# Brushless AC servo motor with holding brake, for machine-tool feed axes

**Who needs it and why**
- A builder of milling machines needs it for new feed axes and to replace worn motors in the field.
- Machines run two shifts in coolant mist. A vertical axis must not drop when power fails.

**Performance**
- 33 Nm continuous at standstill, 6 kW at 2,000 rpm, 108 Nm peak.
- Still air up to 40 °C, no fan. Protection IP64.
- Holds 70 Nm without power; releases on 24 V with at most 2 A.
- Belt pull of 2 kN on the shaft end, 29 mm in front of the flange face. Bearing life 15,000 h at 2,000 rpm under that pull.

**Size and mass**
- At most 380 mm behind the flange face.
- At most 110 mm from the shaft axis to either side and below, 180 mm above.
- At most 40 kg.

**Must fit**
- Machine seat FF215: flange 190 mm square, spigot 180 j6 x 4 mm, four 14 mm holes on a 215 mm circle.
- Pulley: shaft end 32 k6 x 58 mm, key 10 x 8 x 50, centre thread M12.
- Existing drive: 600 V DC link, block current to two phases at a time, 25 A continuous, 75 A peak.
- The drive reads a three-phase speed voltage of 40 V per phase at 2,000 rpm, three position signals on 15 V, and a thermistor chain.
- Cables: power M32 x 1.5 and a 12-pin M23 signal socket, both facing the shaft end; brake cable M16 x 1.5.

**Service**
- Speed and position pick-ups can be reached with the motor on the machine.

**Volume and cost**
- 3,000 a year.
- Works cost at most €900, bought parts included.

# The design

## What the axis asks

6 kW at 2,000 rpm (209 rad/s) is 29 Nm, so standstill torque sets the heat and 108 Nm sets the strength. A drive fault can push 108 Nm against a closed brake, so the brake's mounting is sized for that too. The belt loads the front bearing, which sits behind the pulley.

## 33 Nm inside a 190 mm square

The seat fixes the width. A 180 mm stator fills it, with a 112 mm bore and a 120 mm stack. Six coils of 15 turns make 90 turns a phase, with two phases fed:

4 x 90 x 0.68 T x 0.120 m x 0.055 m = 1.6 Nm/A.

That is 20.5 A for 33 Nm and 67 A for 108 Nm. With 12 turns a coil the peak would need 84 A, above the drive's 75 A. At 2,000 rpm the windings induce about 335 V, well under 600 V.

| Choice | Taken | Alternative | Why it loses |
|---|---|---|---|
| Magnets | samarium-cobalt, 0.68 T | ferrite, about 0.35 T | stack grows to 233 mm, motor to 453 mm; limit 380 |
| Housing | aluminium, about 4 kg | same shape in grey iron, about 10.5 kg | motor weighs at least 42 kg; limit 40 |
| Housing process | extruded profile | die-cast barrel | 1° of draft over 232 mm costs 4 mm a side, plus a large die |
| Brake | at the drive end | behind the rear bearing | pick-ups sit 50 mm further out on the shaft |
| Front bearing | 6307, about 33 kN | 6207, about 26 kN | 10,000 h; 15,000 asked |

The cost aim settles the housing process: a profile needs only a simple die, and its corner ducts hold the tie rods without long drilling.

## Rotor

The steel core is 102 mm across and carries 24 tiles, 4 mm thick, in four rows. Each row is turned 2.5° from the last, a quarter of the 10° slot pitch, against cogging. Pins between the tiles fix their places. A 0.3 mm glass bandage holds them: 1.18 kg at 53 mm radius pulls it with 435 N over 36 mm², or 12 MPa, where such tape bears several hundred. Running clearance is 0.7 mm a side.

## Carrying torque to the flange

- **Stack to housing.** The housing is shrunk on with 0.3 mm. Hot, about 0.1 mm remains: 39 MPa of hoop stress in a 5.15 mm wall gives 2.2 MPa of pressure, and at 0.1 friction about 1.3 kNm. No pins are needed.
- **Housing to shields.** Four M8 tie rods at 6 kN give 24 kN x 0.1 x 0.09 m = 216 Nm by friction alone. Spring washers take up the aluminium's growth.
- **Shaft end.** At the inner end of the drive keyway, taken as a plain 27 mm circle, 50 Nm of bending gives 26 MPa and 108 Nm of torsion 28 MPa, together 55 MPa. Even tripled for the keyway's notch, that is 165 MPa, against a fatigue strength of about 250 MPa for C45. The circlip groove behind it sees less, 34 MPa before its notch.
- **Brake.** Two 5 mm dowels, 83 mm apart, take 108 / 0.083 = 1,300 N each, or 66 MPa in shear. One sits in a hole and one in a slot, so the warm shield slides over both.

## Bearings and brake gap

The bearing centres are 250 mm apart. The belt puts 2.4 kN on the front one, 2.45 kN with the rotor's weight: (33 / 2.45)³ million turns is about 20,000 h. This bearing locates the shaft. The rear 6206 slides against a wave spring, and an O-ring in its seat keeps the outer ring from creeping.

The brake is bought: permanent-magnet, 80 Nm, 24 V, 36.5 W. A picked shim sets its air gap to 0.3 to 0.35 mm.

## Speed and position signals

A small generator makes the speed voltage directly, so the hot motor needs no signal converter. A six-pole ring turns in an 18-slot stator: 1,200 conductors x 10 mm x 4.5 m/s x 0.74 T = 40 V. A second ring passes three Hall latches 40° apart, which is 120 electrical degrees. Keyways and magnet flats fix the timing; slots in the carrier trim the tolerances.

## Pieces at 3,000 a year

| Piece | Material | Process | What it asks of the shape |
|---|---|---|---|
| Housing | aluminium 6063-T6 | extruded, sawn, bored | one constant section |
| Drive-end shield | aluminium A356 | gravity die cast, turned | draft; a neck that four slides can form |
| Rear shield, rear cover, terminal box, lid | aluminium A380 | die cast; all but the lid machined | draft, thin walls, stock on cut faces |
| Stator and tacho laminations | M400-50A | progressive die | one outline per stack |
| Shaft | C45 | turned, milled, ground | steps that fall both ways from one collar |
| Rotor core | C45 | turned, drilled, broached | keyway right through |
| Balance rings | stainless 304 | turned from tube | plain ring |
| Bearing cap, feedback hub | 11SMnPb30 | turned, then drilled or broached | round forms |
| End disc | 42CrMo4 | turned | parted from bar |
| Sensor carrier | aluminium 6061-T6 | turned from tube, milled | slots open to a cutter |
| Tie rods | 23MnB4 | cold headed, thread rolled | plain shank |
| Gaskets | silicone sponge | steel-rule die | flat outline |
| Rating plate | aluminium 5052-H32 | laser cut | flat |
| Hall board | FR4 | etched, placed | round, three screws |

Bearings, brake, magnets, seals, terminal board and connectors are bought.

## Leads and sealing

Three 4 mm² leads rise from the rear winding head into the terminal box. The brake's leads run forward from the box through a sleeved notch in the stator to a keyed plug. The signal cable crosses the rear shield in a grommet. A thermistor bead sits in each phase.

A lip seal closes the shaft, O-rings the shield joints, and bonded seals the screws in hub and cover. Sponge gaskets are squeezed from 2 to 1.3 mm against metal stops. Sealant closes the tie rods' ducts.

## Assembly and service

The wound stator goes into the hot housing. Brake, cap, bearings and drive-end shield are built onto the rotor, which enters from the front; the brake plug is joined 40 mm before home. Rear shield and tie rods follow, then the pick-ups, box and covers. In service, four screws free the rear cover and expose the pick-ups.

The M8 lifting thread sits 15 mm behind the flange face, so on its eyebolt alone the motor hangs tail down. A label glued to the housing's top, behind the thread, and the manual call for a sling under the rear of the housing as well.

## Check against the brief

- **33 Nm, 6 kW, still air:** to be tested. Copper loss at 20.5 A is about 260 W (0.62 Ω hot), and the released brake's coil adds 36.5 W; the four sides offer 0.26 m², so the machine seat must take part of the heat. How much, with the iron loss added, has to be worked out before the test.
- **108 Nm peak:** to be tested for saturation; 67 A calculated, 75 available.
- **2,000 rpm on 600 V:** met, 335 V induced; the continuous current is 20.5 A of the drive's 25 A.
- **Holding 70 Nm, release within 2 A:** not yet met; the rating, 80 Nm and 1.5 A, holds at the set gap, and closing from 0.55 mm is still to be shown.
- **Belt pull and 15,000 h:** met for fatigue, about 20,000 h; grease life to be tested.
- **IP64:** to be tested.
- **Mass:** not yet shown: 35.5 kg planned, while the pieces at their drawn sizes add up to about 39 kg. Varnish, paint and casting tolerances can use up the last kilogram below 40. The first motor must be weighed; if it is over, the rotor core needs larger holes.
- **Room:** met: 340 mm behind the flange (limit 380), 160 mm above the axis (180), 97 mm to the side over the rating plate's pins and 95 mm below (110 each).
- **Seat, shaft end, cable entries:** met, to the given sizes.
- **Drive signals:** speed voltage and timing to be tested; thermistor chain provided.
- **Pick-ups reachable:** met: the rear cover comes off by four screws, away from the flange.
- **3,000 a year:** the processes suit it; winding and assembly times have yet to be worked out.
- **€900:** not costed; that must be done, with suppliers' prices, before release. The extruded housing, die castings, bought brake and direct speed voltage serve it.

Accepted weak spots: changing the brake means pulling the rotor. The bearing seats are bare aluminium.

Not accepted, because a load could fall. The model still has the brake rated only at its set gap; the motor can't be released until that is cured:

- Thrust into the motor can widen the brake gap to about 0.55 mm, from where the armature may not pull in. The brake must be ordered to close and hold 70 Nm from that gap, and tested so when hot; a stronger magnet may need more than 1.5 A to release.

design.py (build123d, millimetres) builds the pieces and their assembly, and ends with product, the parts list, where each made piece names the folder of its shop programs. Its other words: bodies: what moves as one, the first standing still; joins: how the copies of a body hold; joints: a tree, each at 0 in the pose drawn; after: joints that move first; holds_by: the pair that keeps a setting, or hand, or load; flexible: thin and springy; stops: copies that meet at the end of a range; cables: drawn only; order: each copy with the way it comes from, and how far; show: about six seconds of the product at work; yearly: how many are made in a year; spec: the ratings, loads, sizes and flows of such a product; drives: what moves each axis. Part 1 of 3:

FILE: design.py
"""Brushless AC servo motor: 190 mm flange, 33 Nm, 2,000 rpm, six poles, holding brake, tachogenerator and Hall sensors.

Pieces on the motor's axis are built with z along it, toward the rear, and y up.
Sizes that end in _Y are stations: distances behind the flange face.
"""
from math import cos, hypot, radians, sin, tan

from build123d import *


# ---- Frame
SIDE = 190
HALF = SIDE / 2
CORNER_R = 32
HOUSING_Y, HOUSING_END_Y, LENGTH = 73, 305, 340
HOUSING_L = HOUSING_END_Y - HOUSING_Y
CORNERS = (45, 135, 225, 315)
DRAFT = 2
SLOPE = tan(radians(DRAFT))
GASKET_T, GASKET_GAP = 2, 1.3  # closed-cell sponge, free and squeezed by a third
PITCH = {3: 0.5, 4: 0.7, 5: 0.8, 6: 1, 8: 1.25, 12: 1.75}  # ISO 261, coarse
TAP_DRILL = {3: 2.5, 4: 3.3, 5: 4.2, 6: 5, 8: 6.8, 12: 10.2}
CLEAR = {3: 3.4, 4: 4.5, 5: 5.5, 6: 6.6, 8: 9}  # ISO 273, medium
WASHER = {4: (4.3, 9, 0.8), 5: (5.3, 10, 1)}  # bore, outside, thickness
WAVE_WASHER, TOOTHED_WASHER, SEALING_RING = (5.3, 10, 0.5), (5.3, 10, 0.6), (5.7, 9, 1)  # DIN 137 and DIN 6798 pressed flat, and a bonded seal

# ---- Drive-end shield; flange IEC 60072 FF215, spigot j6
FLANGE_T, FLANGE_CORNER_R = 10.5, 20
EDGE_BREAK = 0.4  # on the cut edges that a fitter's hand meets
SPIGOT_D, SPIGOT_H = 180, 4
MOUNT_R, MOUNT_HOLE_D = 215 / 2, 14
NECK_D, NECK_RIB_W, NECK_DRAFT = 182, 5, 1.2
LUG_Y, LUG_EDGE_R, NUT_SEAT_Y, NUT_SEAT_D = 62, 3, 61.7, 15
DISH_D, DISH_FLOOR_Y, FLOOR_T = 171, 19, 4
HUB_D, HUB_FACE_Y, HUB_STEP_D, HUB_STEP_Y = 70, 2, 89, 7.5
CAP_Y, CAP_NIP = 31, 0.15  # the cap meets the bearing's outer ring this much before the hub
HUB_END_Y = CAP_Y - CAP_NIP
RIBS, RIB_W, RIB_TOP_Y = 16, 3.4, 2.5
HUB_SCREW_R, HUB_BOSS_D, HUB_BORE_D, HUB_SCREW_Y = 45, 13, 9.5, 8
HUB_SEAT_Y = HUB_SCREW_Y + SEALING_RING[2]
CAP_SCREW_ANGLES, BRAKE_SCREW_ANGLES = CORNERS, (0, 90, 180, 270)
LIFT_Y, LIFT_BOSS_D, LIFT_TOP, LIFT_LUMP_D, LIFT_LUMP_R = 15, 27, 94.7, 14, 67
LIFT_THREAD, LIFT_PLUG_L = (8, 14), 9  # for an eyebolt DIN 580 M8
LIFT_SEAT_D = 28  # one spot face over boss and flange rim, for the eyebolt's 20 mm collar

# ---- Joints of shields and housing
SEAT_D, SEAT_DEPTH, PILOT_L, PILOT_PLAY = 181, 10.5, 10, 0.1  # H7 / f7
PILOT_D = SEAT_D - PILOT_PLAY
O_RING_D, O_RING_CORD, O_GROOVE_W, O_GROOVE_FROM = 178, 2, 2.65, 4
# Each tie rod is tightened from the rear to 10 Nm, 6 kN. Its spring washer takes up the housing's growth: 10 kN when hot, 200 MPa under the nut.
TIE_ROD_D, TIE_ROD_L, TIE_ROD_THREAD, TIE_ROD_CHAMFER = 8, 260, 28, 0.8
TIE_ROD_HEAD_D, TIE_ROD_HEAD_H, TIE_ROD_KEY, TIE_ROD_SOCKET = 13, 8, 6, 4.4  # as ISO 4762, under the rear cover
LUG_HOLE_D, SPRING_WASHER = 8.4, (8.4, 18, 2.4)  # ISO 273 fine; DIN 6796 as fitted
JOINT_DOWEL, JOINT_DOWEL_R, JOINT_DOWEL_ANGLE, JOINT_DOWEL_OUT, JOINT_DOWEL_HOLE_D = (4, 12), 95.5, 246, 5, 4.1  # one clocks each shield

# ---- Housing
HOUSING_BORE_D, HOUSING_WALL, ROD_GUIDE_GAP, ROD_GUIDE_W = 178, 5, 9.4, 4
PLATE_L, PLATE_W, PLATE_T, PLATE_Y, PLATE_HEIGHT, PLATE_PIN_PITCH = 74, 26, 0.61, 111, 42, 66
PLATE_CORNER_R, PLATE_PIN_D, PLATE_PIN_L, PLATE_HOLE_D = 1, 2, 5, 2.2
SLING_LABEL, SLING_LABEL_Y = (60, 25, 0.2), 90  # on top, behind the lifting thread: on its eyebolt alone the motor hangs tail down

# ---- Stator
STATOR_D, STATOR_BORE_D, STATOR_SHRINK, STATOR_ENTRY_D = 180, 112, 0.3, 180.5
SHEET_T, SHEETS, SLOTS, POLES = 0.5, 240, 36, 6
STACK_Y, STACK_L = 112, SHEETS * SHEET_T
STACK_END_Y = STACK_Y + STACK_L
SLOT_MOUTH_W, SLOT_NECK_R, SLOT_TOP_R, SLOT_TOP_W, SLOT_END_R, SLOT_END_W = 3, 57, 58, 5, 76, 8
NOTCH_W, NOTCH_DEPTH, NOTCH_ANGLES = 6.1, 3.3, range(30, 360, 60)
LINER_T, LINER_CUFF, WEDGE_T, WEDGE_LIP_T, WEDGE_LIP_L = 0.3, 5, 1, 0.25, 3  # cuffs and lips keep 4 mm of creepage to the iron
SLEEVE_W, SLEEVE_H, SLEEVE_WALL, SLEEVE_CUFF = 4.6, 2.2, 0.25, 2  # pulled over the brake's leads where they run in their notch
HEAD_L, HEAD_KNEE, HEAD_OUT_R = 33, 11, 80.5
PHASES = {"U": (10, 66, 73), "V": (90, 58.5, 65.5), "W": (110, 73.5, HEAD_OUT_R)}  # first coil side's angle, layer from r to r
THERMISTOR_D, THERMISTOR_L, THERMISTOR_ANGLE = 3, 10, 130
STAR_D, STAR_L, STAR_R, STAR_ANGLE = 8, 20, 69.5, 285

# ---- Rotor
CORE_D, CORE_BORE_D, CORE_STEP_D, CORE_HOLE_D, CORE_HOLE_R = 102, 45, 90, 15, 35
TILE_T, TILE_ARC, TILE_ROWS, BANDAGE_T = 4, 53, 4, 0.3
TILE_L = STACK_L / TILE_ROWS
SKEW_STEP = 360 / SLOTS / TILE_ROWS  # from row to row: a skew of one slot pitch, against cogging
TILE_PIN, TILE_PIN_OUT = (6, 8), 3.5  # each tile lies between two pins, with 0.1 of play a side
ROTOR_D = CORE_D + 2 * TILE_T
RING_W, RING_GLUE_GAP, PUTTY_D, PUTTY_DEPTH = 8, 0.1, 104, 2
CORE_Y, CORE_L = STACK_Y - RING_W, STACK_L + 2 * RING_W

# ---- Bearings, seal and brake: bore, outside, width
FRONT_BEARING, FRONT_BEARING_Y = (35, 80, 21), 11  # 6307
REAR_BEARING, REAR_BEARING_Y = (30, 62, 16), 264  # 6206
FRONT_BEARING_END_Y, REAR_BEARING_END_Y = FRONT_BEARING_Y + FRONT_BEARING[2], REAR_BEARING_Y + REAR_BEARING[2]
SEAL = (35, 47, 7)  # DIN 3760
CLIP_T, CLIP_GROOVE_W, FRONT_GROOVE_D, REAR_GROOVE_D = 1.5, 1.6, 33, 28.6  # DIN 471
SPRING_FITTED = 3
RING_RELIEF_D, FRONT_SEAT_PRESS = 68, 0.02
CREEP_GROOVE_D = 65.2  # for the O-ring that keeps the sliding rear ring from turning in the warm shield
GAP_SHIM, CLIP_SHIM = (35, 45, 0.5), (35, 45, 0.4)  # DIN 988, each picked from 0.1 to 1 in steps of 0.05
CAP_D, CAP_BORE_D, CAP_T, CAP_PILOT_D, CAP_PILOT_H = 104, 54, 7.5, 62, 2
CAP_PILOT_PLAY = 0.4  # the dowels alone locate the brake's magnet
BRAKE_D, BRAKE_BORE_D, BRAKE_L, BRAKE_BODY_L, ARMATURE_T, BRAKE_GAP = 134, 36, 50, 29, 6.5, 0.3
BRAKE_SLEEVE_D, BRAKE_PIN_R, BRAKE_THREAD_L = 49, 40, 13
BRAKE_DOWEL, BRAKE_DOWEL_ANGLES, BRAKE_DOWEL_OUT, BRAKE_DOWEL_HOLE_D = (5, 20), (67.5, 202.5), 6, 5.03  # uneven, so that they fit one way; 66 MPa of shear at 108 Nm
BRAKE_SLOT_L, BRAKE_SLOT_ANGLE = 6, sum(BRAKE_DOWEL_ANGLES) / 2 - 90  # magnet and shield take the second dowel in a slot that points at the first
BRAKE_SOCKET_R, BRAKE_SOCKET_W, BRAKE_SOCKET_H, BRAKE_SOCKET_END_Y, BRAKE_SOCKET_WALL = 74.5, 12, 9, 80, 1
BRAKE_PLUG_L, BRAKE_PLUG_NOSE_L, BRAKE_PLUG_BARB = 8, 9, 0.4
BRAKE_Y = CAP_Y + CAP_T
BRAKE_HUB_Y, BRAKE_DOWEL_Y = FRONT_BEARING_END_Y + GAP_SHIM[2], BRAKE_Y + BRAKE_DOWEL_OUT - BRAKE_DOWEL[1]
ARMATURE_Y, BRAKE_END_Y = BRAKE_Y + BRAKE_BODY_L, BRAKE_Y + BRAKE_L

# ---- Shaft; end DIN 748 32 k6 x 58, centre DIN 332 D M12, keys DIN 6885 A: width, height, length, depth in the shaft
SHAFT_END_D, SHAFT_END_L, K_FIT, CORE_PRESS, HUB_PRESS, SLIP_FIT, KEY_PRESS = 32, 58, 0.01, 0.08, 0.04, 0.02, 0.02
CENTRE_D, CENTRE_BORE, CENTRE_THREAD = 19, (13, 9.5), (12, 28)
DRIVE_KEY, DRIVE_KEY_Y, KEY_ANGLE = (10, 8, 50, 5), -29, 54
BRAKE_KEY, BRAKE_KEY_Y = (10, 8, 32, 5), 66
CORE_KEY, CORE_KEY_Y = (14, 9, 125, 5.5), CORE_Y + CORE_L / 2
TAIL_KEY, TAIL_KEY_Y = (5, 5, 16, 3), 305
BRAKE_COLLAR_D, CORE_COLLAR_D, CORE_COLLAR_L, REAR_SHOULDER_D = 44, 52, 6, 37
JOURNAL_END_Y, TAIL_SHOULDER_D, TAIL_D, TAIL_Y, TAIL_END_Y, TAIL_THREAD = 284, 22, 16, 291, 320, (6, 16)
RELIEF_W, RELIEF_DEPTH = 2, 0.3  # run-out for the grinding wheel

# ---- Rear shield, from the housing's end face
REAR_HUB_D, REAR_HUB_Z, REAR_HOLE_D, WEB_T = 72, -43, 44, 4
SPRING_FLOOR_Z = REAR_BEARING_END_Y + SPRING_FITTED - HOUSING_END_Y
POCKET_D, POCKET_WALL, POCKET_RIM_Z = 92, 4.5, -1
REAR_FLANGE, REAR_FLANGE_T, REAR_BOSS_Z, COVER_BOSS_D = 182.4, 5, 14, 11
ROD_PAD_D, ROD_PAD_Z = 18, 5.5  # each spring washer lies over the two fins of its duct
COVER_SCREW_R, COVER_THREAD = 71, (5, 13)
CLAMP_R, CLAMP_ANGLES, CLAMP_BOSS_D, CLAMP_THREAD = 54, (30, 150, 270), 10, (4, 9)
LEAD_GROMMET, LEAD_HOLE_R = (11, 16, 19), 72  # bore, hole, rim
LEAD_HOLE_D = LEAD_GROMMET[1]

# ---- Rear cover
COVER_Y = HOUSING_END_Y + GASKET_GAP
COVER_H, COVER_WALL, COVER_EDGE_R, COVER_DRAFT = LENGTH - COVER_Y, 3.4, 10, 3
COVER_WELL_D, COVER_SEAT_T = 10, 4

# ---- Feedback unit
# Timing: the shaft's keyways lie in one line, and so do the core's keyway and the flats of both ring magnets, each on the border between two poles.
# Nose and board screws clock the tachogenerator's stator to the sensors. The carrier's slots trim what tolerances leave, about 3 degrees.
TACHO_D, TACHO_BORE_D, TACHO_SHEETS, TACHO_SLOTS, TACHO_Y, TACHO_HEAD_L = 80, 44, 20, 18, 294, 5.5
TACHO_L = TACHO_SHEETS * SHEET_T
TACHO_SLOT = (2, 23, 24, 4.6, 33, 7.6)  # mouth, neck r, top r, top width, end r, end width
TACHO_LINER_T, TACHO_CUFF = 0.2, 1.5
NOSE_W, NOSE_R, NOSE_ANGLE, NOSE_PLAY = 4.6, 42, 90, 0.08
MAGNET_RING_D, MAGNET_RING_BORE_D, MAGNET_FLAT, POSITION_RING_W, GLUE_GAP = 43, 33, 15.5, 5, 0.06
FEEDBACK_HUB_L, FEEDBACK_COLLAR_D, END_DISC_D, END_DISC_T = 30, 39, 22, 4.5
CARRIER_FLANGE_D, CARRIER_FLANGE_T, CARRIER_BORE_D, CARRIER_L, TIMING_ARC = 120, 4, 75, 28, 20
CARRIER_SLOT_W, CARRIER_SLOT_ANGLE = 10, 210
BOARD_D, BOARD_HOLE_D, BOARD_T, BOARD_SCREW_R, BOARD_SCREW_HOLE_D, BOARD_THREAD = 94, 26, 1.6, 41.5, 3.2, (3, 7)
BOARD_SCREW_ANGLES = CLAMP_ANGLES
BOARD_Y = TACHO_Y + CARRIER_L
HALL_R, HALL_ANGLES = 19, (240, 280, 320)  # 120 electrical degrees apart; they switch where the phases change over

# ---- Terminal box and lid, built upright from the underside of the foot
BOX_Y, BOX_W, BOX_L, BOX_H, BOX_CORNER_R, BOX_LEAN, BOX_WALL = 257, 113, 118, 51.5, 5, 5, 3.5
BOX_Z = SIDE + GASKET_GAP
FOOT, FOOT_CORNER_R, FOOT_H, BOX_FLOOR_T, BOX_SCREW_PITCH = 88, 8, 3, 4, 64
FOOT_STOP_D, FOOT_GASKET_W, FOOT_GASKET_EAR, FOOT_GASKET_HOLE_D = 10, 4, 16, 11.4
BOND_D, BOND_DEPTH = 11, 0.4  # bare spot faces under the box's stops and screws, masked from the paint
STOP_H, BOX_SEAT_Z = GASKET_GAP + BOND_DEPTH, BOX_FLOOR_T - BOND_DEPTH
OPENING_D, BOX_PILOT_H, GROMMET_HOLE_D, GROMMET_D, GROMMET_BORE_D = 42, 3.5, 29, 35, 24
PAD_W, PAD_FACE = 87, 59.5
ENTRY_X, ENTRY_Z, POWER_THREAD_D, SOCKET_THREAD_D, ENTRY_PITCH = 21, 29, 32, 25, 1.5  # EN 60423: M32 and M25 x 1.5
ENTRY_CORD, ENTRY_SEAT_W, ENTRY_SEAT_DEPTH = 1.5, 2, 1.15  # an O-ring under plug and socket
ENTRY_PLUG, PLUG_SLOT_ANGLE = (42, 4.5, 20), -18  # head across, head high, slot long
SIDE_PLUG, SIDE_ENTRY_Y, SIDE_THREAD_D, SIDE_PAD_W, SIDE_PAD_T = (20, 3, 9), -23, 16, 22, 2.5  # EN 60423: M16 x 1.5 in the left wall, for the brake's cable
SOCKET_L, SOCKET_BORE_D, SOCKET_DEPTH, LOCK_NUT_FLATS, LOCK_NUT_T, ENTRY_THREAD_L = 30, 21, 10, 32, 3.5, 10
LID_SCREW_PITCH, LID_BOSS_R, BOX_BOSS_R, LID_THREAD = (99, 104), 5.5, 4.2, (4, 12)
LID_H, LID_WALL, LID_WELL_D, LID_SEAT_Z = 11, 3, 9, 7.5
LID_STOP_D, LID_STOP_OUT, LID_GASKET_NOTCH_R = 4.4, 3.6, 2.1  # a stop outside each screw sets the gasket's squeeze
LID_Z = BOX_Z + BOX_H + GASKET_GAP
POST_D, POST_H = 10, 15
TERMINAL_POSTS, TERMINAL_THREAD = ((-27, 12), (27, 12)), (4, 8)
REST_D, REST_X = 7, 20  # two rests under the row of studs
EARTH_POST, EARTH_THREAD = (-30, -10), (5, 10)
TERMINAL_ROW, TERMINAL_PITCH, TERMINAL_T, EAR_T, STUD_COLLAR_T, LUG_T = 38, 16, 8, 4, 3, 0.8
STUD_L, BARRIER_H, NUT_H = 19, 19, {5: 4.7, 8: 6.8}  # each stud has a nut for the motor's lug, and a second for the supply's
STUD_X = [k * TERMINAL_PITCH for k in range(-2, 3)]  # brake plus, brake minus, U, V, W


# ---- Sketches and features that several pieces share

def polar(radius, angle):
    return radius * cos(radians(angle)), radius * sin(radians(angle))


def around(radius, angles, z=0):
    return [Location((*polar(radius, a), z), a) for a in angles]


def grid(across, along):
    return [(i * across / 2, j * along / 2) for i, j in ((1, 1), (-1, 1), (-1, -1), (1, -1))]


def section(points, plane=Plane.XZ):
    """A closed outline; a third number rounds that corner. On the default plane the points are (radius, z)."""
    with BuildSketch(plane) as sketch:
        Polygon(*[p[:2] for p in points], align=None)
        for x, y, *radius in points:
            if radius:
                fillet(sketch.vertices().sort_by_distance((x, y, 0))[0], radius[0])
    return sketch.sketch


def rounded_square(width, length, radius, z=0):
    with BuildSketch(Plane.XY.offset(z)) as sketch:
        RectangleRounded(width, length, radius)
    return sketch.sketch


def ring(bore, outside, low, high, edge=0):
    """Half section of a ring, with its four edges chamfered."""
    a, b = bore / 2, outside / 2
    if not edge:
        return section([(a, low), (b, low), (b, high), (a, high)])
    return section([(a + edge, low), (b - edge, low), (b, low + edge), (b, high - edge), (b - edge, high), (a + edge, high), (a, high - edge), (a, low + edge)])


def turned(half_section):
    with BuildPart() as part:
        revolve(half_section, Axis.Z)
    return part.part


def boss(diameter, top, root, edge=0.8, draft=DRAFT, flared=False):
    """A cast boss from its top face down into the wall at root; a flared one blends into a wall that it enters by 1 mm."""
    r = diameter / 2
    foot = r + abs(root - top) * tan(radians(draft))
    flank = [(foot, root + (1.7 if top > root else -1.7), 2), (foot + 2.6, root)] if flared else [(foot, root)]
    return turned(section([(0, top), (r, top, edge) if edge else (r, top), *flank, (0, root)]))


def drill_depth(size, depth):
    return depth + 3 * PITCH[size]


def drill_point(diameter):
    return diameter / 2 / tan(radians(70))


def tapped_hole(size, depth):
    """A blind thread that goes down from z = 0, with the tap drill's run-out."""
    core, floor = TAP_DRILL[size] / 2, -drill_depth(size, depth)
    return turned(section([(0, 0), (size / 2, 0), (size / 2, -depth), (core, -depth), (core, floor), (0, floor - drill_point(2 * core))]))


def dowel_hole(diameter, depth):
    """A blind reamed hole that goes down from z = 0, with the run-out of the drill that went before."""
    core, floor = round(diameter - 0.2, 1) / 2, -depth - 1
    return turned(section([(0, 0), (diameter / 2, 0), (diameter / 2, -depth), (core, -depth), (core, floor), (0, floor - drill_point(2 * core))]))


def pin_seat(diameter, depth):
    """A blind hole that is reamed to its floor, so that the pin bottoms in the 118 degree cone."""
    core = diameter / 2 - 0.1
    return turned(section([(0, 0), (diameter / 2, 0), (diameter / 2, -depth), (core, -depth), (0, -depth - core / tan(radians(59)))]))


def hub_keyway(key, diameter):
    """Width, and distance of its floor from the axis, after DIN 6885."""
    return key[0] + 0.02, diameter / 2 + key[1] - key[3] + 0.3


def pilot_outline(face, way):
    """The spigot that enters the housing, from its shoulder to its tip, with the O-ring's groove and a lead-in."""
    r, groove = PILOT_D / 2, O_RING_D / 2
    steps = [(r, 0), (r, O_GROOVE_FROM), (groove, O_GROOVE_FROM), (groove, O_GROOVE_FROM + O_GROOVE_W), (r, O_GROOVE_FROM + O_GROOVE_W), (r, PILOT_L - 0.8), (r - 0.8, PILOT_L)]
    return [(radius, face + way * z) for radius, z in steps]


def both_sides(side):
    return [(x, -y, *radius) for x, y, *radius in side] + side[::-1]


def slot_outline(mouth, neck_r, top_r, top_w, end_r, end_w, start_r):
    """A half-closed winding slot along +x."""
    return both_sides([(start_r, mouth / 2), (neck_r, mouth / 2), (top_r, top_w / 2), (end_r, end_w / 2, 0.4 * end_w)])


MAIN_SLOT = (SLOT_MOUTH_W, SLOT_NECK_R, SLOT_TOP_R, SLOT_TOP_W, SLOT_END_R, SLOT_END_W)
STATOR_SLOT = slot_outline(*MAIN_SLOT, STATOR_BORE_D / 2 - 1)
SLOT_ANGLES = [(k + 0.5) * 360 / SLOTS for k in range(SLOTS)]
NOTCH = [(STATOR_D / 2 + 1, NOTCH_W / 2), (STATOR_D / 2 - NOTCH_DEPTH, NOTCH_W / 2, 0.5), (STATOR_D / 2 - NOTCH_DEPTH, -NOTCH_W / 2, 0.5), (STATOR_D / 2 + 1, -NOTCH_W / 2)]


def slot_flank(slot, inset, r):
    """The point at radius r, so far inside a slot's flank."""
    top_r, top_w, end_r, end_w = slot[2:]
    return r, top_w / 2 + (r - top_r) * (end_w - top_w) / 2 / (end_r - top_r) - inset


def slot_room(slot, inset, start_r, mouth=()):
    """What is left of a slot inside a lining, from start_r outward; mouth."""
    end_r, end_w = slot[4:]
    return both_sides([*mouth, slot_flank(slot, inset, start_r), (*slot_flank(slot, inset, end_r - inset), 0.4 * end_w - inset)])


# ---- Frame pieces

def shield_body(stock=0):
    """The drive-end shield before its holes and seats are cut; the casting has stock on the faces that are turned."""
    neck, dish, lean = NECK_D / 2, DISH_D / 2, tan(radians(NECK_DRAFT))
    back, face, hub_end = DISH_FLOOR_Y + FLOOR_T, HUB_FACE_Y - stock, HUB_END_Y + stock
    spigot, tip, pilot, tail = SPIGOT_D / 2 + stock, -SPIGOT_H - stock, PILOT_D / 2 + stock, HOUSING_Y + PILOT_L + stock
    with BuildPart() as flange:
        extrude(rounded_square(SIDE, SIDE, FLANGE_CORNER_R, -stock), FLANGE_T + 2)
        revolve(section([(0, FLANGE_T + MOUNT_R * lean), (SIDE, FLANGE_T - (SIDE - MOUNT_R) * lean), (SIDE, LUG_Y), (0, LUG_Y)]), Axis.Z, mode=Mode.SUBTRACT)
        fillet(flange.faces().filter_by(GeomType.CONE)[0].outer_wire().edges(), 1.2)
    with BuildPart() as lugs:
        extrude(rounded_square(SIDE, SIDE, CORNER_R, LUG_Y - 3), HOUSING_Y - LUG_Y + 3 + stock)
        revolve(section([(0, LUG_Y - MOUNT_R * lean), (SIDE, LUG_Y + (SIDE - MOUNT_R) * lean), (SIDE, 0), (0, 0)]), Axis.Z, mode=Mode.SUBTRACT)
        fillet(lugs.faces().filter_by(GeomType.CONE)[0].outer_wire().edges(), LUG_EDGE_R)
    with BuildPart() as body:
        add([flange.part, lugs.part])
        # Front spigot, neck with its flared roots, and rear spigot
        revolve(section([(0, tip), (spigot - 0.5, tip), (spigot, tip + 0.5), (spigot + stock / 2, 1), (neck + 2.5, 1), (neck + 2.5, FLANGE_T), (neck, FLANGE_T + 1.5, 2),
                         (neck, LUG_Y - 2, 3), (neck + 3, LUG_Y + 0.8), (neck + 3, HOUSING_Y - 1), (pilot + stock / 2, HOUSING_Y - 1), (pilot - stock / 3, tail), (0, tail)]), Axis.Z)
        # Ribs on the neck, lifting boss, and seats for the tie rods' nuts
        neck_rib = section([(neck - 2, -NECK_RIB_W / 2 - 1), (LIFT_TOP, -NECK_RIB_W / 2, 0.8), (LIFT_TOP, NECK_RIB_W / 2, 0.8), (neck - 2, NECK_RIB_W / 2 + 1)], Plane.XY.offset(FLANGE_T - 2))
        with PolarLocations(0, 4):
            add(extrude(neck_rib, LUG_Y - FLANGE_T + 6, dir=(0, 0, 1), mode=Mode.PRIVATE))
        upright = Plane(origin=(0, 0, LIFT_Y), z_dir=(0, 1, 0))
        with Locations(upright):
            add(boss(LIFT_BOSS_D, LIFT_TOP + stock, neck - 4, 0, 5))
        with Locations(around(MOUNT_R, CORNERS)):
            add(boss(NUT_SEAT_D, NUT_SEAT_Y, LUG_Y + 1, 0, 30))
        # The dish in front, round the stepped hub; hub and screw bosses have a cast chamfer, of which facing leaves the edge break
        hub, step, edge = HUB_D / 2, HUB_STEP_D / 2, EDGE_BREAK + stock
        revolve(section([(0, -SPIGOT_H - 1), (0, face), (hub - edge, face), (hub, face + edge), (hub + 0.3, HUB_STEP_Y, 1), (step, HUB_STEP_Y, 2), (step + 0.5, DISH_FLOOR_Y, 1.5),
                         (dish - (DISH_FLOOR_Y + SPIGOT_H) * SLOPE, DISH_FLOOR_Y, 1.5), (dish + SLOPE, -SPIGOT_H - 1)]), Axis.Z, mode=Mode.SUBTRACT)
        # The brake's room behind the floor
        revolve(section([(0, hub_end), (step + 0.5, hub_end), (step + 1, back, 1.5), (dish - 1.2, back, 2), (dish + 0.6, HOUSING_Y + PILOT_L + 1), (0, HOUSING_Y + PILOT_L + 1)]), Axis.Z, mode=Mode.SUBTRACT)
        # Radial ribs, screw bosses, and the metal round the lifting thread
        root = RIB_W / 2 + (DISH_FLOOR_Y - RIB_TOP_Y) * SLOPE
        flank = [(root + 1.5, DISH_FLOOR_Y + 0.6), (root, DISH_FLOOR_Y - 0.9, 1.5), (RIB_W / 2, RIB_TOP_Y, 1.4)]
        rib = section(flank + [(-x, *rest) for x, *rest in flank[::-1]], Plane.YZ.offset(hub - 1))
        with PolarLocations(0, RIBS):
            add(extrude(rib, dish - hub + 2, dir=(1, 0, 0), mode=Mode.PRIVATE))
        rim, foot = HUB_BOSS_D / 2, DISH_FLOOR_Y + 1
        with Locations(around(HUB_SCREW_R, CAP_SCREW_ANGLES + BRAKE_SCREW_ANGLES)):
            add(turned(section([(0, face), (rim - edge, face), (rim, face + edge), (rim + (foot - HUB_FACE_Y) * SLOPE, foot), (0, foot)])))
        with Locations(around(HUB_SCREW_R, CAP_SCREW_ANGLES + BRAKE_SCREW_ANGLES + BRAKE_DOWEL_ANGLES)):
            add(boss(HUB_BOSS_D - 2, hub_end, back - 1, 0, 3))
        lump, crown = LIFT_LUMP_D / 2, LIFT_Y - LIFT_LUMP_D / 2
        lump_section = section([(-lump - 0.5, DISH_FLOOR_Y + 1), (-lump, crown, 6.5), (lump, crown, 6.5), (lump + 0.5, DISH_FLOOR_Y + 1)], Plane.XZ.offset(-dish - 1))
        with BuildPart(mode=Mode.ADD):
            extrude(lump_section, dish + 1 - LIFT_LUMP_R + 3, dir=(0, -1, 0))
            revolve(section([(0, 0), (LIFT_LUMP_R + 6, 0), (LIFT_LUMP_R + 1, crown + 2, 6), (LIFT_LUMP_R, back), (0, back)]), Axis.Z, mode=Mode.SUBTRACT)
    return body.part


SEAL_END_Y = HUB_FACE_Y + SEAL[2]
SEAL_BORE = [(SEAL[1] / 2 + 0.8, HUB_FACE_Y), (SEAL[1] / 2, HUB_FACE_Y + 0.8), (SEAL[1] / 2, SEAL_END_Y), (SEAL[1] / 2 - 0.7, SEAL_END_Y)]
FRONT_SEAT_R = (FRONT_BEARING[1] - FRONT_SEAT_PRESS) / 2
BEARING_BORE = [(FRONT_SEAT_R + 0.6, HUB_END_Y), (FRONT_SEAT_R, HUB_END_Y - 0.6), (FRONT_SEAT_R, FRONT_BEARING_Y), (RING_RELIEF_D / 2, FRONT_BEARING_Y),
                (RING_RELIEF_D / 2, FRONT_BEARING_Y - 0.8), (SEAL_BORE[-1][0], FRONT_BEARING_Y - 0.8)]  # N6, tight as in all light-metal seats
JOINT_DOWEL_AT = polar(JOINT_DOWEL_R, JOINT_DOWEL_ANGLE)
BRAKE_HOLE_AT, BRAKE_SLOT_AT = (polar(HUB_SCREW_R, a) for a in BRAKE_DOWEL_ANGLES)
BRAKE_DOWEL_DEPTH, JOINT_DOWEL_DEPTH = HUB_END_Y - BRAKE_DOWEL_Y + 0.5, JOINT_DOWEL_OUT + 1


DISH_MOUTH = [(DISH_D / 2 + EDGE_BREAK, -SPIGOT_H), (DISH_D / 2 - EDGE_BREAK, 2 * EDGE_BREAK - SPIGOT_H)]


def broken_mouth(diameter):
    """The edge break of a hole that goes down from z = 0, run out above the face."""
    r = diameter / 2
    return turned(section([(0, EDGE_BREAK), (r + 2 * EDGE_BREAK, EDGE_BREAK), (r - EDGE_BREAK, -2 * EDGE_BREAK), (0, -2 * EDGE_BREAK)]))


def make_drive_end_shield():
    with BuildPart() as shield:
        add(shield_body())
        chamfer(shield.faces().filter_by(Plane.XY).filter_by_position(Axis.Z, -0.1, 0.1)[0].outer_wire().edges(), EDGE_BREAK)
        revolve(section([(0, -SPIGOT_H), *DISH_MOUTH, (0, DISH_MOUTH[-1][1])]), Axis.Z, mode=Mode.SUBTRACT)
        revolve(section([(0, HUB_FACE_Y), *SEAL_BORE, *BEARING_BORE[::-1], (0, HUB_END_Y)]), Axis.Z, mode=Mode.SUBTRACT)
        revolve(section([*pilot_outline(HOUSING_Y, 1), (HALF, HOUSING_Y + PILOT_L), (HALF, HOUSING_Y)]), Axis.Z, mode=Mode.SUBTRACT)
        with Locations(Plane.XY.reverse()):
            with Locations(around(MOUNT_R, CORNERS)):
                Hole(MOUNT_HOLE_D / 2, FLANGE_T + 2)
                Hole(LUG_HOLE_D / 2, HOUSING_Y + 1)
                add(broken_mouth(MOUNT_HOLE_D), mode=Mode.SUBTRACT)
            with Locations(around(HUB_SCREW_R, CAP_SCREW_ANGLES + BRAKE_SCREW_ANGLES)):
                CounterBoreHole(CLEAR[5] / 2, HUB_BORE_D / 2, HUB_SEAT_Y, HUB_END_Y + 1)
                with Locations((0, 0, -HUB_FACE_Y)):
                    add(broken_mouth(HUB_BORE_D), mode=Mode.SUBTRACT)
        with Locations(around(MOUNT_R, CORNERS, FLANGE_T)):
            add(broken_mouth(MOUNT_HOLE_D), mode=Mode.SUBTRACT)
        with Locations(Plane(origin=(0, LIFT_TOP, LIFT_Y), z_dir=(0, 1, 0))):
            Cylinder(LIFT_SEAT_D / 2, 2, align=(Align.CENTER, Align.CENTER, Align.MIN), mode=Mode.SUBTRACT)
            add(tapped_hole(*LIFT_THREAD), mode=Mode.SUBTRACT)
        # Hole and slot for the brake's dowels, which let the warm shield grow, and a hole for the housing's
        with Locations((*BRAKE_HOLE_AT, HUB_END_Y)):
            add(dowel_hole(BRAKE_DOWEL_HOLE_D, BRAKE_DOWEL_DEPTH), mode=Mode.SUBTRACT)
        with BuildSketch(Plane.XY.offset(HUB_END_Y)):
            with Locations(BRAKE_SLOT_AT):
                SlotOverall(BRAKE_SLOT_L, BRAKE_DOWEL_HOLE_D, rotation=BRAKE_SLOT_ANGLE)
        extrude(amount=-BRAKE_DOWEL_DEPTH, mode=Mode.SUBTRACT)
        with Locations((*JOINT_DOWEL_AT, HOUSING_Y)):
            Hole(JOINT_DOWEL_HOLE_D / 2, JOINT_DOWEL_DEPTH)
    return shield.part


def housing_section():
    """The extruded profile: a round bore, and in each corner a duct with two fins that guide the tie rod."""
    with BuildSketch() as ducts:
        RectangleRounded(SIDE - 2 * HOUSING_WALL, SIDE - 2 * HOUSING_WALL, CORNER_R - HOUSING_WALL)
        Circle(STATOR_D / 2 + HOUSING_WALL, mode=Mode.SUBTRACT)
        fillet(ducts.vertices().sort_by_distance((0, 0, 0))[:8], 3.5)
        with Locations(around(MOUNT_R + 7, CORNERS)):
            with GridLocations(0, ROD_GUIDE_GAP + ROD_GUIDE_W, 1, 2):
                SlotOverall(21, ROD_GUIDE_W, mode=Mode.SUBTRACT)
        fillet([v for v in ducts.vertices() if hypot(v.X, v.Y) > MOUNT_R + 6], 1.5)
    with BuildSketch() as profile:
        RectangleRounded(SIDE, SIDE, CORNER_R)
        Circle(HOUSING_BORE_D / 2, mode=Mode.SUBTRACT)
        add(ducts.sketch, mode=Mode.SUBTRACT)
    return profile.sketch


def seat_outline(face, way):
    return [(SEAT_D / 2 + 0.5, face), (SEAT_D / 2, face + way * 1.5), (SEAT_D / 2, face + way * SEAT_DEPTH)]


STATOR_SEAT_D = STATOR_D - STATOR_SHRINK
FRONT_BORE = [*seat_outline(0, 1), (STATOR_ENTRY_D / 2, SEAT_DEPTH + 1), (STATOR_ENTRY_D / 2, STACK_Y - HOUSING_Y - 6), (STATOR_SEAT_D / 2, STACK_Y - HOUSING_Y - 3),
              (STATOR_SEAT_D / 2, STACK_END_Y - HOUSING_Y), (HOUSING_BORE_D / 2 - 1, STACK_END_Y - HOUSING_Y)]  # the stack lies on the shoulder, and its length is free
REAR_BORE = [*seat_outline(HOUSING_L, -1), (HOUSING_BORE_D / 2 - 1, HOUSING_L - SEAT_DEPTH)]
BOX_SCREWS = grid(BOX_SCREW_PITCH, BOX_SCREW_PITCH)
JOINT_DOWEL_IN = JOINT_DOWEL[1] - JOINT_DOWEL_OUT
PLATE_PINS = (-PLATE_PIN_PITCH / 2, PLATE_PIN_PITCH / 2)


def make_housing():
    with BuildPart() as housing:
        extrude(housing_section(), HOUSING_L)
        for bore in (FRONT_BORE, REAR_BORE):
            revolve(section([(0, bore[0][1]), *bore, (0, bore[-1][1])]), Axis.Z, mode=Mode.SUBTRACT)
        # Opening under the terminal box, and its threads with their bare earthing faces
        with Locations(Plane(origin=(0, HALF, BOX_Y - HOUSING_Y), x_dir=(1, 0, 0), z_dir=(0, 1, 0))):
            Hole(OPENING_D / 2, 15)
            with Locations(BOX_SCREWS):
                CounterBoreHole(5 / 2, BOND_D / 2, BOND_DEPTH, 15)
        # A dowel hole in each end
        with Locations(Plane(origin=(*JOINT_DOWEL_AT, 0), z_dir=(0, 0, -1)), Plane(origin=(*JOINT_DOWEL_AT, HOUSING_L), z_dir=(0, 0, 1))):
            add(pin_seat(JOINT_DOWEL[0], JOINT_DOWEL_IN), mode=Mode.SUBTRACT)
        # Holes for the rating plate's pins
        with Locations([Plane(origin=(-HALF, PLATE_HEIGHT, PLATE_Y - HOUSING_Y + z), z_dir=(-1, 0, 0)) for z in PLATE_PINS]):
            Hole(PLATE_PIN_D / 2, PLATE_PIN_L + 1)
    return housing.part


def rear_shield_body(stock=0):
    """The rear shield before its holes and seats are cut; the casting has stock on the faces that are turned."""
    hub, pocket, rim, floor = REAR_HUB_D / 2, POCKET_D / 2, PILOT_D / 2, WEB_T - PILOT_L
    wall, lip, tall, corner = pocket + POCKET_WALL, POCKET_RIM_Z + stock, REAR_BOSS_Z + stock, CORNER_R - (SIDE - REAR_FLANGE) / 2
    with BuildPart() as body:
        extrude(rounded_square(REAR_FLANGE, REAR_FLANGE, corner, -stock), REAR_FLANGE_T + stock, taper=DRAFT)
        revolve(section([(0, REAR_HUB_Z - stock), (hub, REAR_HUB_Z - stock), (hub + 0.7, SPRING_FLOOR_Z, 2), (wall - 0.4, SPRING_FLOOR_Z, 3), (wall, -PILOT_L, 2),
                         (rim + stock / 2, -PILOT_L), (rim + stock, 0), (0, 0)]), Axis.Z)
        revolve(section([(0, lip), (wall, lip), (wall + 0.3, floor, 1.5), (rim - 5.6, floor, 1.5), (rim - 5, REAR_FLANGE_T + 1), (0, REAR_FLANGE_T + 1)]), Axis.Z, mode=Mode.SUBTRACT)
        flank = [(4.4, floor - 1), (2, floor + 0.6, 2), (1.6, POCKET_RIM_Z - 0.5, 1)]
        rib = section(flank + [(-x, *rest) for x, *rest in flank[::-1]], Plane.YZ.offset(wall - 1))
        with Locations(around(0, CORNERS + (0, 180))):
            add(extrude(rib, rim - wall - 3, dir=(1, 0, 0), mode=Mode.PRIVATE))
        with Locations(around(MOUNT_R, CORNERS)):
            add(boss(ROD_PAD_D, ROD_PAD_Z + stock, REAR_FLANGE_T - 1, 0))
        with Locations(around(COVER_SCREW_R, CORNERS)):
            add(boss(COVER_BOSS_D, tall, floor - 1, 0, flared=True))
            add(boss(COVER_BOSS_D - 5, floor + 1.5, -PILOT_L - 1, 1, 5), mode=Mode.SUBTRACT)
        with Locations(around(CLAMP_R, CLAMP_ANGLES)):
            add(boss(CLAMP_BOSS_D, lip, floor - 1, 0, 3))
            add(boss(CLAMP_BOSS_D - 1, SPRING_FLOOR_Z + 7, 1 - PILOT_L, 1.5))
        with Locations((0, LEAD_HOLE_R)):
            add(boss(LEAD_HOLE_D, -PILOT_L - 1, floor + 1, 0, 4), mode=Mode.SUBTRACT)
    return body.part


REAR_BEARING_BORE = [(REAR_BEARING[1] / 2 + 0.6, REAR_HUB_Z), (REAR_BEARING[1] / 2 + K_FIT / 2, REAR_HUB_Z + 0.6), (REAR_BEARING[1] / 2 + K_FIT / 2, SPRING_FLOOR_Z), (REAR_HOLE_D / 2, SPRING_FLOOR_Z)]  # G6: the outer ring slides
CREEP_RING_Y = REAR_BEARING_Y + REAR_BEARING[2] / 2
CREEP_GROOVE = [CREEP_RING_Y - HOUSING_END_Y + way * O_GROOVE_W / 2 for way in (-1, 1)]
POCKET_BORE = [(POCKET_D / 2 + 0.5, POCKET_RIM_Z), (POCKET_D / 2, POCKET_RIM_Z - 0.5), (POCKET_D / 2, SPRING_FLOOR_Z + WEB_T, 0.8), (REAR_HOLE_D / 2, SPRING_FLOOR_Z + WEB_T)]


def make_rear_shield():
    with BuildPart() as shield:
        add(rear_shield_body())
        revolve(section([(0, REAR_HUB_Z), *REAR_BEARING_BORE, *POCKET_BORE[::-1], (0, POCKET_RIM_Z)]), Axis.Z, mode=Mode.SUBTRACT)
        revolve(section([*pilot_outline(0, -1), (HALF, -PILOT_L), (HALF, 0)]), Axis.Z, mode=Mode.SUBTRACT)
        revolve(ring(REAR_BEARING[1], CREEP_GROOVE_D, *CREEP_GROOVE), Axis.Z, mode=Mode.SUBTRACT)
        with Locations(around(MOUNT_R, CORNERS, ROD_PAD_Z)):
            Hole(CLEAR[TIE_ROD_D] / 2, ROD_PAD_Z + 1)
        with Locations((*JOINT_DOWEL_AT, REAR_FLANGE_T)):
            Hole(JOINT_DOWEL_HOLE_D / 2, REAR_FLANGE_T + 1)
        with Locations(around(COVER_SCREW_R, CORNERS, REAR_BOSS_Z)):
            add(tapped_hole(*COVER_THREAD), mode=Mode.SUBTRACT)
        with Locations(around(CLAMP_R, CLAMP_ANGLES, POCKET_RIM_Z)):
            add(tapped_hole(*CLAMP_THREAD), mode=Mode.SUBTRACT)
    return shield.part


TIE_ROD_HEAD = [(TIE_ROD_HEAD_D / 2 - 0.3, 0), (TIE_ROD_HEAD_D / 2, 0.3), (TIE_ROD_HEAD_D / 2, TIE_ROD_HEAD_H - 0.6), (TIE_ROD_HEAD_D / 2 - 0.6, TIE_ROD_HEAD_H), (0, TIE_ROD_HEAD_H)]


def make_tie_rod():
    """Its head bears at z = 0."""
    r = TIE_ROD_D / 2
    with BuildPart() as rod:
        revolve(section([(0, -TIE_ROD_L), (r - TIE_ROD_CHAMFER, -TIE_ROD_L), (r, TIE_ROD_CHAMFER - TIE_ROD_L), (r, 0, 0.4), *TIE_ROD_HEAD]), Axis.Z)
        with BuildSketch(Plane.XY.offset(TIE_ROD_HEAD_H)):
            RegularPolygon(TIE_ROD_KEY / 2, 6, major_radius=False)
        extrude(amount=-TIE_ROD_SOCKET, mode=Mode.SUBTRACT)
    return rod.part


COVER_POST_Z = REAR_BOSS_Z - GASKET_GAP


def cover_body(stock=0):
    """The casting has stock on its rim and on its four posts, which are milled together."""
    inner, seat = SIDE - 2 * COVER_WALL, COVER_POST_Z + COVER_SEAT_T
    with BuildPart() as cover:
        extrude(rounded_square(SIDE, SIDE, CORNER_R), COVER_H, taper=COVER_DRAFT)
        fillet(cover.edges().group_by(Axis.Z)[-1], COVER_EDGE_R)
        with BuildPart(mode=Mode.SUBTRACT) as room:
            extrude(rounded_square(inner, inner, CORNER_R - COVER_WALL), COVER_H - COVER_WALL, taper=COVER_DRAFT)
            fillet(room.edges().group_by(Axis.Z)[-1], COVER_EDGE_R - COVER_WALL)
        if stock:
            extrude(cover.faces().sort_by(Axis.Z)[0], stock)
        # Four wells for the screws, standing on the rear shield's bosses
        post, well, hole, under = COVER_WELL_D / 2 + 2.5, COVER_WELL_D / 2, CLEAR[5] / 2, COVER_H - COVER_WALL
        with Locations(around(COVER_SCREW_R, CORNERS)):
            add(turned(section([(0, COVER_POST_Z - stock), (post, COVER_POST_Z - stock), (post + 0.7, under - 1, 2), (post + 2.7, under + 1), (0, under + 1)])))
            add(turned(section([(0, COVER_POST_Z - stock), (hole, COVER_POST_Z - stock), (hole + 0.25, seat), (well, seat, 0.5), (well + 0.7, COVER_H), (0, COVER_H)])), mode=Mode.SUBTRACT)
    return cover.part


def make_rear_cover():
    return cover_body()


def make_cover_gasket():
    with BuildPart() as gasket:
        with BuildSketch():
            RectangleRounded(SIDE, SIDE, CORNER_R)
            RectangleRounded(SIDE - 2 * COVER_WALL, SIDE - 2 * COVER_WALL, CORNER_R - COVER_WALL, mode=Mode.SUBTRACT)
        extrude(amount=GASKET_T)
    return gasket.part


def make_rating_plate():
    with BuildPart() as plate:
        with BuildSketch():
            RectangleRounded(PLATE_L, PLATE_W, PLATE_CORNER_R)
            with Locations([(x, 0) for x in PLATE_PINS]):
                Circle(PLATE_HOLE_D / 2, mode=Mode.SUBTRACT)
        extrude(amount=PLATE_T)
    return plate.part


# ---- Terminal box

LID_SCREWS = grid(*LID_SCREW_PITCH)
SIDE_ENTRY = Plane(origin=((BOX_H - ENTRY_Z) * tan(radians(BOX_LEAN)) - BOX_W / 2, SIDE_ENTRY_Y, ENTRY_Z), x_dir=(0, -1, 0), z_dir=(-cos(radians(BOX_LEAN)), 0, -sin(radians(BOX_LEAN))))


def beyond_lid_screws(by):
    return grid(*(pitch + 2 * by for pitch in LID_SCREW_PITCH))


def box_outline(z, inset=0):
    shrink = 2 * (inset + (BOX_H - z) * tan(radians(BOX_LEAN)))
    return rounded_square(BOX_W - shrink, BOX_L - shrink, BOX_CORNER_R, z)


def box_mouth(z, inset=0):
    """The room in box and lid at their joint: a rectangle less the four screw bosses."""
    with BuildSketch(Plane.XY.offset(z)) as mouth:
        Rectangle(BOX_W - 2 * (BOX_WALL + inset), BOX_L - 2 * (BOX_WALL + inset))
        with Locations(beyond_lid_screws(10)):
            RectangleRounded(2 * (LID_BOSS_R + inset + 10), 2 * (LID_BOSS_R + inset + 10), LID_BOSS_R + inset, mode=Mode.SUBTRACT)
        fillet([v for v in mouth.vertices() if abs(v.X) > LID_SCREW_PITCH[0] / 2 + 0.1 or abs(v.Y) > LID_SCREW_PITCH[1] / 2 + 0.1], 1)
    return mouth.sketch


def box_body(stock=0):
    """The terminal box before its holes are cut; the casting has stock on the rim, the stops and the earth post, and stock and draft on the pad."""
    floor, rim = FOOT_H + BOX_WALL, BOX_H + stock
    with BuildPart() as shell:
        loft([box_outline(FOOT_H), box_outline(rim)], ruled=True)
        fillet(shell.edges().group_by(Axis.Z)[0], 2)
    with BuildPart() as room:
        loft([box_outline(floor, BOX_WALL), box_outline(rim, BOX_WALL)], ruled=True)
        fillet(room.edges().group_by(Axis.Z)[0], 1.5)
        with Locations(beyond_lid_screws(10)):
            add(extrude(rounded_square(2 * BOX_BOSS_R + 20, 2 * BOX_BOSS_R + 20, BOX_BOSS_R, rim), -rim, taper=-1, mode=Mode.PRIVATE), mode=Mode.SUBTRACT)
        with Locations(SIDE_ENTRY):  # a pad that gives the side entry its thread
            face = -BOX_WALL - SIDE_PAD_T
            pad = section([(-SIDE_PAD_W / 2 - 2, -1), (-SIDE_PAD_W / 2, face, 1.5), (SIDE_PAD_W / 2, face, 1.5), (SIDE_PAD_W / 2 + 2, -1)], Plane.XZ.offset(-SIDE_PAD_W / 2))
            add(extrude(pad, ENTRY_Z + SIDE_PAD_W / 2, dir=(0, -1, 0), mode=Mode.PRIVATE), mode=Mode.SUBTRACT)
        extrude(rounded_square(FOOT - 8, FOOT - 8, 5, floor + 1), BOX_FLOOR_T - floor - 1, taper=10)
        fillet(room.edges().group_by(Axis.Z)[0], 1.2)
    with BuildPart() as body:
        add(shell.part)
        extrude(rounded_square(FOOT, FOOT, FOOT_CORNER_R), FOOT_H + 1, taper=-5)
        # The flat pad for the two entries
        back = BOX_L / 2 - 8
        flare = 2 / (PAD_FACE - back)
        pads = [section([(flare * more - half, -PAD_FACE - more), (half - flare * more, -PAD_FACE - more), (half + 2, -back), (-half - 2, -back)], Plane.XY.offset(z))
                for half, more, z in ((PAD_W / 2 - 1, 0.6 * stock, FOOT_H), (PAD_W / 2, 2.2 * stock, rim))]
        loft(pads, ruled=True)
        add(room.part, mode=Mode.SUBTRACT)
        # Pilot into the housing, stops that stand on it through the gasket, posts for the terminal board and the earth screw
        pilot, bore = OPENING_D / 2 - 0.2, GROMMET_D / 2 + 0.5
        revolve(section([(bore, 0), (bore + 0.3, -BOX_PILOT_H), (pilot - 0.6, -BOX_PILOT_H), (pilot - 0.1, 0.5 - BOX_PILOT_H), (pilot, 0)]), Axis.Z)
        with Locations(BOX_SCREWS):
            add(boss(FOOT_STOP_D, -STOP_H - stock, 1, 0, 5))
        with Locations((-REST_X, TERMINAL_ROW), (REST_X, TERMINAL_ROW)):
            add(boss(REST_D, POST_H, BOX_FLOOR_T - 1, 0.5, 3))
        with Locations(TERMINAL_POSTS):
            add(boss(POST_D, POST_H, BOX_FLOOR_T - 1, 0.5, 3, flared=True))
        with Locations(EARTH_POST):
            add(boss(POST_D, POST_H + stock, BOX_FLOOR_T - 1, 0, 3, flared=True))
    return body.part

def make_terminal_box():
    with BuildPart() as box:
        add(box_body())
        with Locations((0, 0, BOX_FLOOR_T)):
            Hole(GROMMET_HOLE_D / 2, BOX_FLOOR_T + 1)
            with Locations(BOX_SCREWS):
                CounterBoreHole(CLEAR[5] / 2, BOND_D / 2, BOND_DEPTH, BOX_FLOOR_T + STOP_H + 1)
        with Locations(SIDE_ENTRY):
            Hole(SIDE_THREAD_D / 2, BOX_WALL + SIDE_PAD_T + 1)
        for x, d in ((-ENTRY_X, POWER_THREAD_D), (ENTRY_X, SOCKET_THREAD_D)):
            with Locations(Plane(origin=(x, -PAD_FACE, ENTRY_Z), z_dir=(0, -1, 0))):
                CounterBoreHole(d / 2, d / 2 + ENTRY_SEAT_W, ENTRY_SEAT_DEPTH, 10)
        for places, z, thread in ((LID_SCREWS, BOX_H, LID_THREAD), (TERMINAL_POSTS, POST_H, TERMINAL_THREAD), ([EARTH_POST], POST_H, EARTH_THREAD)):
            with Locations([(x, y, z) for x, y in places]):
                add(tapped_hole(*thread), mode=Mode.SUBTRACT)
    return box.part


def make_lid():
    hole, well = CLEAR[4] / 2, LID_WELL_D / 2
    with BuildPart() as lid:
        extrude(rounded_square(BOX_W, BOX_L, BOX_CORNER_R), LID_H, taper=DRAFT)
        fillet(lid.edges().group_by(Axis.Z)[-1], 1)
        with BuildPart(mode=Mode.SUBTRACT) as room:
            loft([box_mouth(0), box_mouth(LID_H - LID_WALL, 0.5)], ruled=True)
            fillet(room.edges().group_by(Axis.Z)[-1], 0.7)
        # Four tongues that centre it in the box
        for turn, half in ((0, BOX_W / 2), (90, BOX_L / 2), (180, BOX_W / 2), (270, BOX_L / 2)):
            face = half - BOX_WALL - 0.4
            rows = [section([(face - back, -wide), (face + out, -wide), (face + out, wide), (face - back, wide)], Plane.XY.offset(z))
                    for z, back, out, wide in ((-3, 1.8, -0.3, 15), (0, 2, 0, 15.2), (0, 2, 1, 15.2), (LID_H - LID_WALL + 1, 2.6, 1, 15.8))]
            with Locations(around(0, [turn])):
                add([loft(pair, ruled=True, mode=Mode.PRIVATE) for pair in (rows[:2], rows[2:])])
        with Locations(beyond_lid_screws(LID_STOP_OUT)):
            add(boss(LID_STOP_D, -GASKET_GAP, 1, 0, 3))
        with Locations(LID_SCREWS):
            add(turned(section([(0, 0), (hole, 0), (hole + 0.35, LID_SEAT_Z), (well, LID_SEAT_Z), (well + 0.3, LID_H), (0, LID_H)])), mode=Mode.SUBTRACT)
    return lid.part


def lid_gasket_outline():
    """It passes inside the screws and their stops."""
    with BuildSketch() as outline:
        Rectangle(BOX_W, BOX_L)
        with Locations(beyond_lid_screws(10)):
            RectangleRounded(2 * LID_GASKET_NOTCH_R + 20, 2 * LID_GASKET_NOTCH_R + 20, LID_GASKET_NOTCH_R, mode=Mode.SUBTRACT)
    return outline.sketch


def make_lid_gasket():
    with BuildPart() as gasket:
        with BuildSketch():
            add(lid_gasket_outline())
            add(box_mouth(0), mode=Mode.SUBTRACT)
        extrude(amount=GASKET_T)
    return gasket.part


def foot_opening():
    """Inside the foot gasket's frame, between the four ears that go round the box's stops."""
    inside = FOOT - 2 * FOOT_GASKET_W
    with BuildSketch() as opening:
        Rectangle(inside, inside - 2 * FOOT_GASKET_EAR)
        Rectangle(inside - 2 * FOOT_GASKET_EAR, inside)
        fillet(opening.vertices(), 3)
    return opening.sketch


def make_foot_gasket():
    with BuildPart() as gasket:
        with BuildSketch():
            RectangleRounded(FOOT, FOOT, FOOT_CORNER_R)
            add(foot_opening(), mode=Mode.SUBTRACT)
            with Locations(BOX_SCREWS):
                Circle(FOOT_GASKET_HOLE_D / 2, mode=Mode.SUBTRACT)
        extrude(amount=GASKET_T)
    return gasket.part


# ---- Stator

def make_stator_lamination():
    with BuildPart() as lamination:
        with BuildSketch():
            Circle(STATOR_D / 2)
            Circle(STATOR_BORE_D / 2, mode=Mode.SUBTRACT)
            with Locations(around(0, SLOT_ANGLES)):
                add(section(STATOR_SLOT, Plane.XY), mode=Mode.SUBTRACT)
            with Locations(around(0, NOTCH_ANGLES)):  # one takes the brake's leads, one the key of the shrinking mandrel, four the weld seams
                add(section(NOTCH, Plane.XY), mode=Mode.SUBTRACT)
        extrude(amount=SHEET_T)
    return lamination.part


def make_slot_liner():
    with BuildPart() as liner:
        with BuildSketch(Plane.XY.offset(-LINER_CUFF)):
            add(section(slot_room(MAIN_SLOT, 0.04, SLOT_TOP_R + 0.1), Plane.XY))
            add(section(slot_room(MAIN_SLOT, LINER_T, SLOT_TOP_R - 1), Plane.XY), mode=Mode.SUBTRACT)
        extrude(amount=STACK_L + 2 * LINER_CUFF)
    return liner.part


WEDGE_R, WEDGE_LIP_R = SLOT_TOP_R + WEDGE_T, SLOT_TOP_R + WEDGE_T + WEDGE_LIP_L


def wedge_inside(play=0):
    return [slot_flank(MAIN_SLOT, LINER_T + WEDGE_LIP_T + play, r + play) for r in (WEDGE_R, WEDGE_LIP_R)]


def make_slot_wedge():
    """As long as the liner, with two lips that lap it."""
    side = [(SLOT_NECK_R + 0.1, SLOT_MOUTH_W / 2), *[slot_flank(MAIN_SLOT, LINER_T, r) for r in (SLOT_TOP_R - 0.2, WEDGE_LIP_R)], *wedge_inside()[::-1]]
    with BuildPart() as wedge:
        extrude(section(both_sides(side), Plane.XY.offset(-LINER_CUFF)), STACK_L + 2 * LINER_CUFF, dir=(0, 0, 1))
    return wedge.part


def make_lead_sleeve():
    with BuildPart() as sleeve:
        with BuildSketch(Plane.XY.offset(-SLEEVE_CUFF)):
            SlotOverall(SLEEVE_W, SLEEVE_H, rotation=90)
            SlotOverall(SLEEVE_W - 2 * SLEEVE_WALL, SLEEVE_H - 2 * SLEEVE_WALL, rotation=90, mode=Mode.SUBTRACT)
        extrude(amount=STACK_L + 2 * SLEEVE_CUFF)
    return sleeve.part


def layer_r(phase):
    return sum(PHASES[phase][1:]) / 2


def phase_winding(phase):
    """Six coils of 15 turns: twelve slot fillings, knees that join them in pairs, and arcs in the phase's own layer of each head."""
    first, inner, outer = PHASES[phase]
    pole, pair = 360 / POLES, 720 / SLOTS - 2
    sides = [first + k * pole for k in range(POLES)]
    with BuildPart() as winding:
        with BuildSketch(Plane.XY.offset(-HEAD_KNEE + 2)):
            with Locations(around(0, [a + way * 180 / SLOTS for a in sides for way in (-1, 1)])):
                add(section(slot_room(MAIN_SLOT, LINER_T + 0.02, WEDGE_LIP_R + 0.02, wedge_inside(0.02)), Plane.XY))
        extrude(amount=STACK_L + 2 * HEAD_KNEE - 4)
        for face, way, starts in ((STACK_L, 1, sides[::2]), (0, -1, sides[1::2])):
            near, knee, far = face + way * LINER_CUFF, face + way * HEAD_KNEE, face + way * HEAD_L
            knees = section([(SLOT_TOP_R + 0.5, near), (HEAD_OUT_R + 0.5, near, 2), (HEAD_OUT_R + 0.5, knee - way * 0.5, 2), (SLOT_TOP_R + 0.5, knee - way * 0.5)])
            riser, arc = ring(2 * inner + 0.4, 2 * outer - 0.4, knee - way * 2, knee + way * 4), section([(inner, knee), (outer, knee), (outer, far, 2.8), (inner, far, 2.8)])
            with Locations(around(0, [a - pair / 2 for a in sides])):
                add(revolve(knees, Axis.Z, pair, mode=Mode.PRIVATE))
            with Locations(around(0, [a - pair / 2 + 1 for a in sides])):
                add(revolve(riser, Axis.Z, pair - 2, mode=Mode.PRIVATE))
            with Locations(around(0, [a - pair / 2 for a in starts])):
                add(revolve(arc, Axis.Z, pole + pair, mode=Mode.PRIVATE))
        with Locations(around(layer_r(phase), [THERMISTOR_ANGLE], STACK_L + HEAD_L)):  # the thermistor lies among the wires
            Hole(THERMISTOR_D / 2, THERMISTOR_L)
    return winding.part


def make_winding_u():
    return phase_winding("U")


def make_winding_v():
    return phase_winding("V")


def make_winding_w():
    return phase_winding("W")


def make_star_point():
    """The crimp that joins the three phases' ends, in its sleeve; the mouth is at z = 0."""
    r = STAR_D / 2
    return turned(section([(0, 0), (r, 0), (r, STAR_L, 3), (0, STAR_L)]))


def make_thermistor():
    r = THERMISTOR_D / 2
    return turned(section([(0, 0), (r, 0, 1), (r, THERMISTOR_L, 1), (0, THERMISTOR_L)]))


# ---- Shaft and rotor; behind the seal

def shaft_steps():
    """Each step from the drive end: diameter, from, to."""
    core_end = CORE_Y + CORE_L
    steps = [(SHAFT_END_D + K_FIT, 0), (FRONT_BEARING[0] + K_FIT, FRONT_BEARING_END_Y + 3), (BRAKE_BORE_D + HUB_PRESS, BRAKE_END_Y), (BRAKE_COLLAR_D, CORE_Y - 2), (CORE_BORE_D + CORE_PRESS, core_end),
             (CORE_COLLAR_D, core_end + CORE_COLLAR_L), (REAR_SHOULDER_D, REAR_BEARING_Y), (REAR_BEARING[0] + K_FIT, JOURNAL_END_Y), (TAIL_SHOULDER_D, TAIL_Y), (TAIL_D - SLIP_FIT, TAIL_END_Y)]
    return [(d, start, end) for (d, end), start in zip(steps, [-SHAFT_END_L] + [end for _, end in steps])]


def shaft_outline(stock=0, ground=()):
    """Every step has a lead-in chamfer on the side that parts come from; stock is what the ground steps have more before grinding."""
    points, widest = [], max(SHAFT_STEPS)
    for k, (d, start, end) in enumerate(SHAFT_STEPS):
        r, more, edge = d / 2, stock * (k in ground), 0.4 if k else 1
        rise = r - SHAFT_STEPS[k - 1][0] / 2
        if 0 < rise < 1:  # a small step is all chamfer
            before = stock * (k - 1 in ground)
            points[-1:] = [(r - rise + before, start + 2 * before), (r + more, start + 2 * (rise + more))]
        else:
            points += [(r - edge, start), (r + more, start + edge + more)] if start <= widest[1] else [(r + more, start)]
        points += [(r + more, end - edge - more), (r - edge, end)] if start >= widest[1] else [(r + more, end)]
    return points


SHAFT_STEPS = shaft_steps()
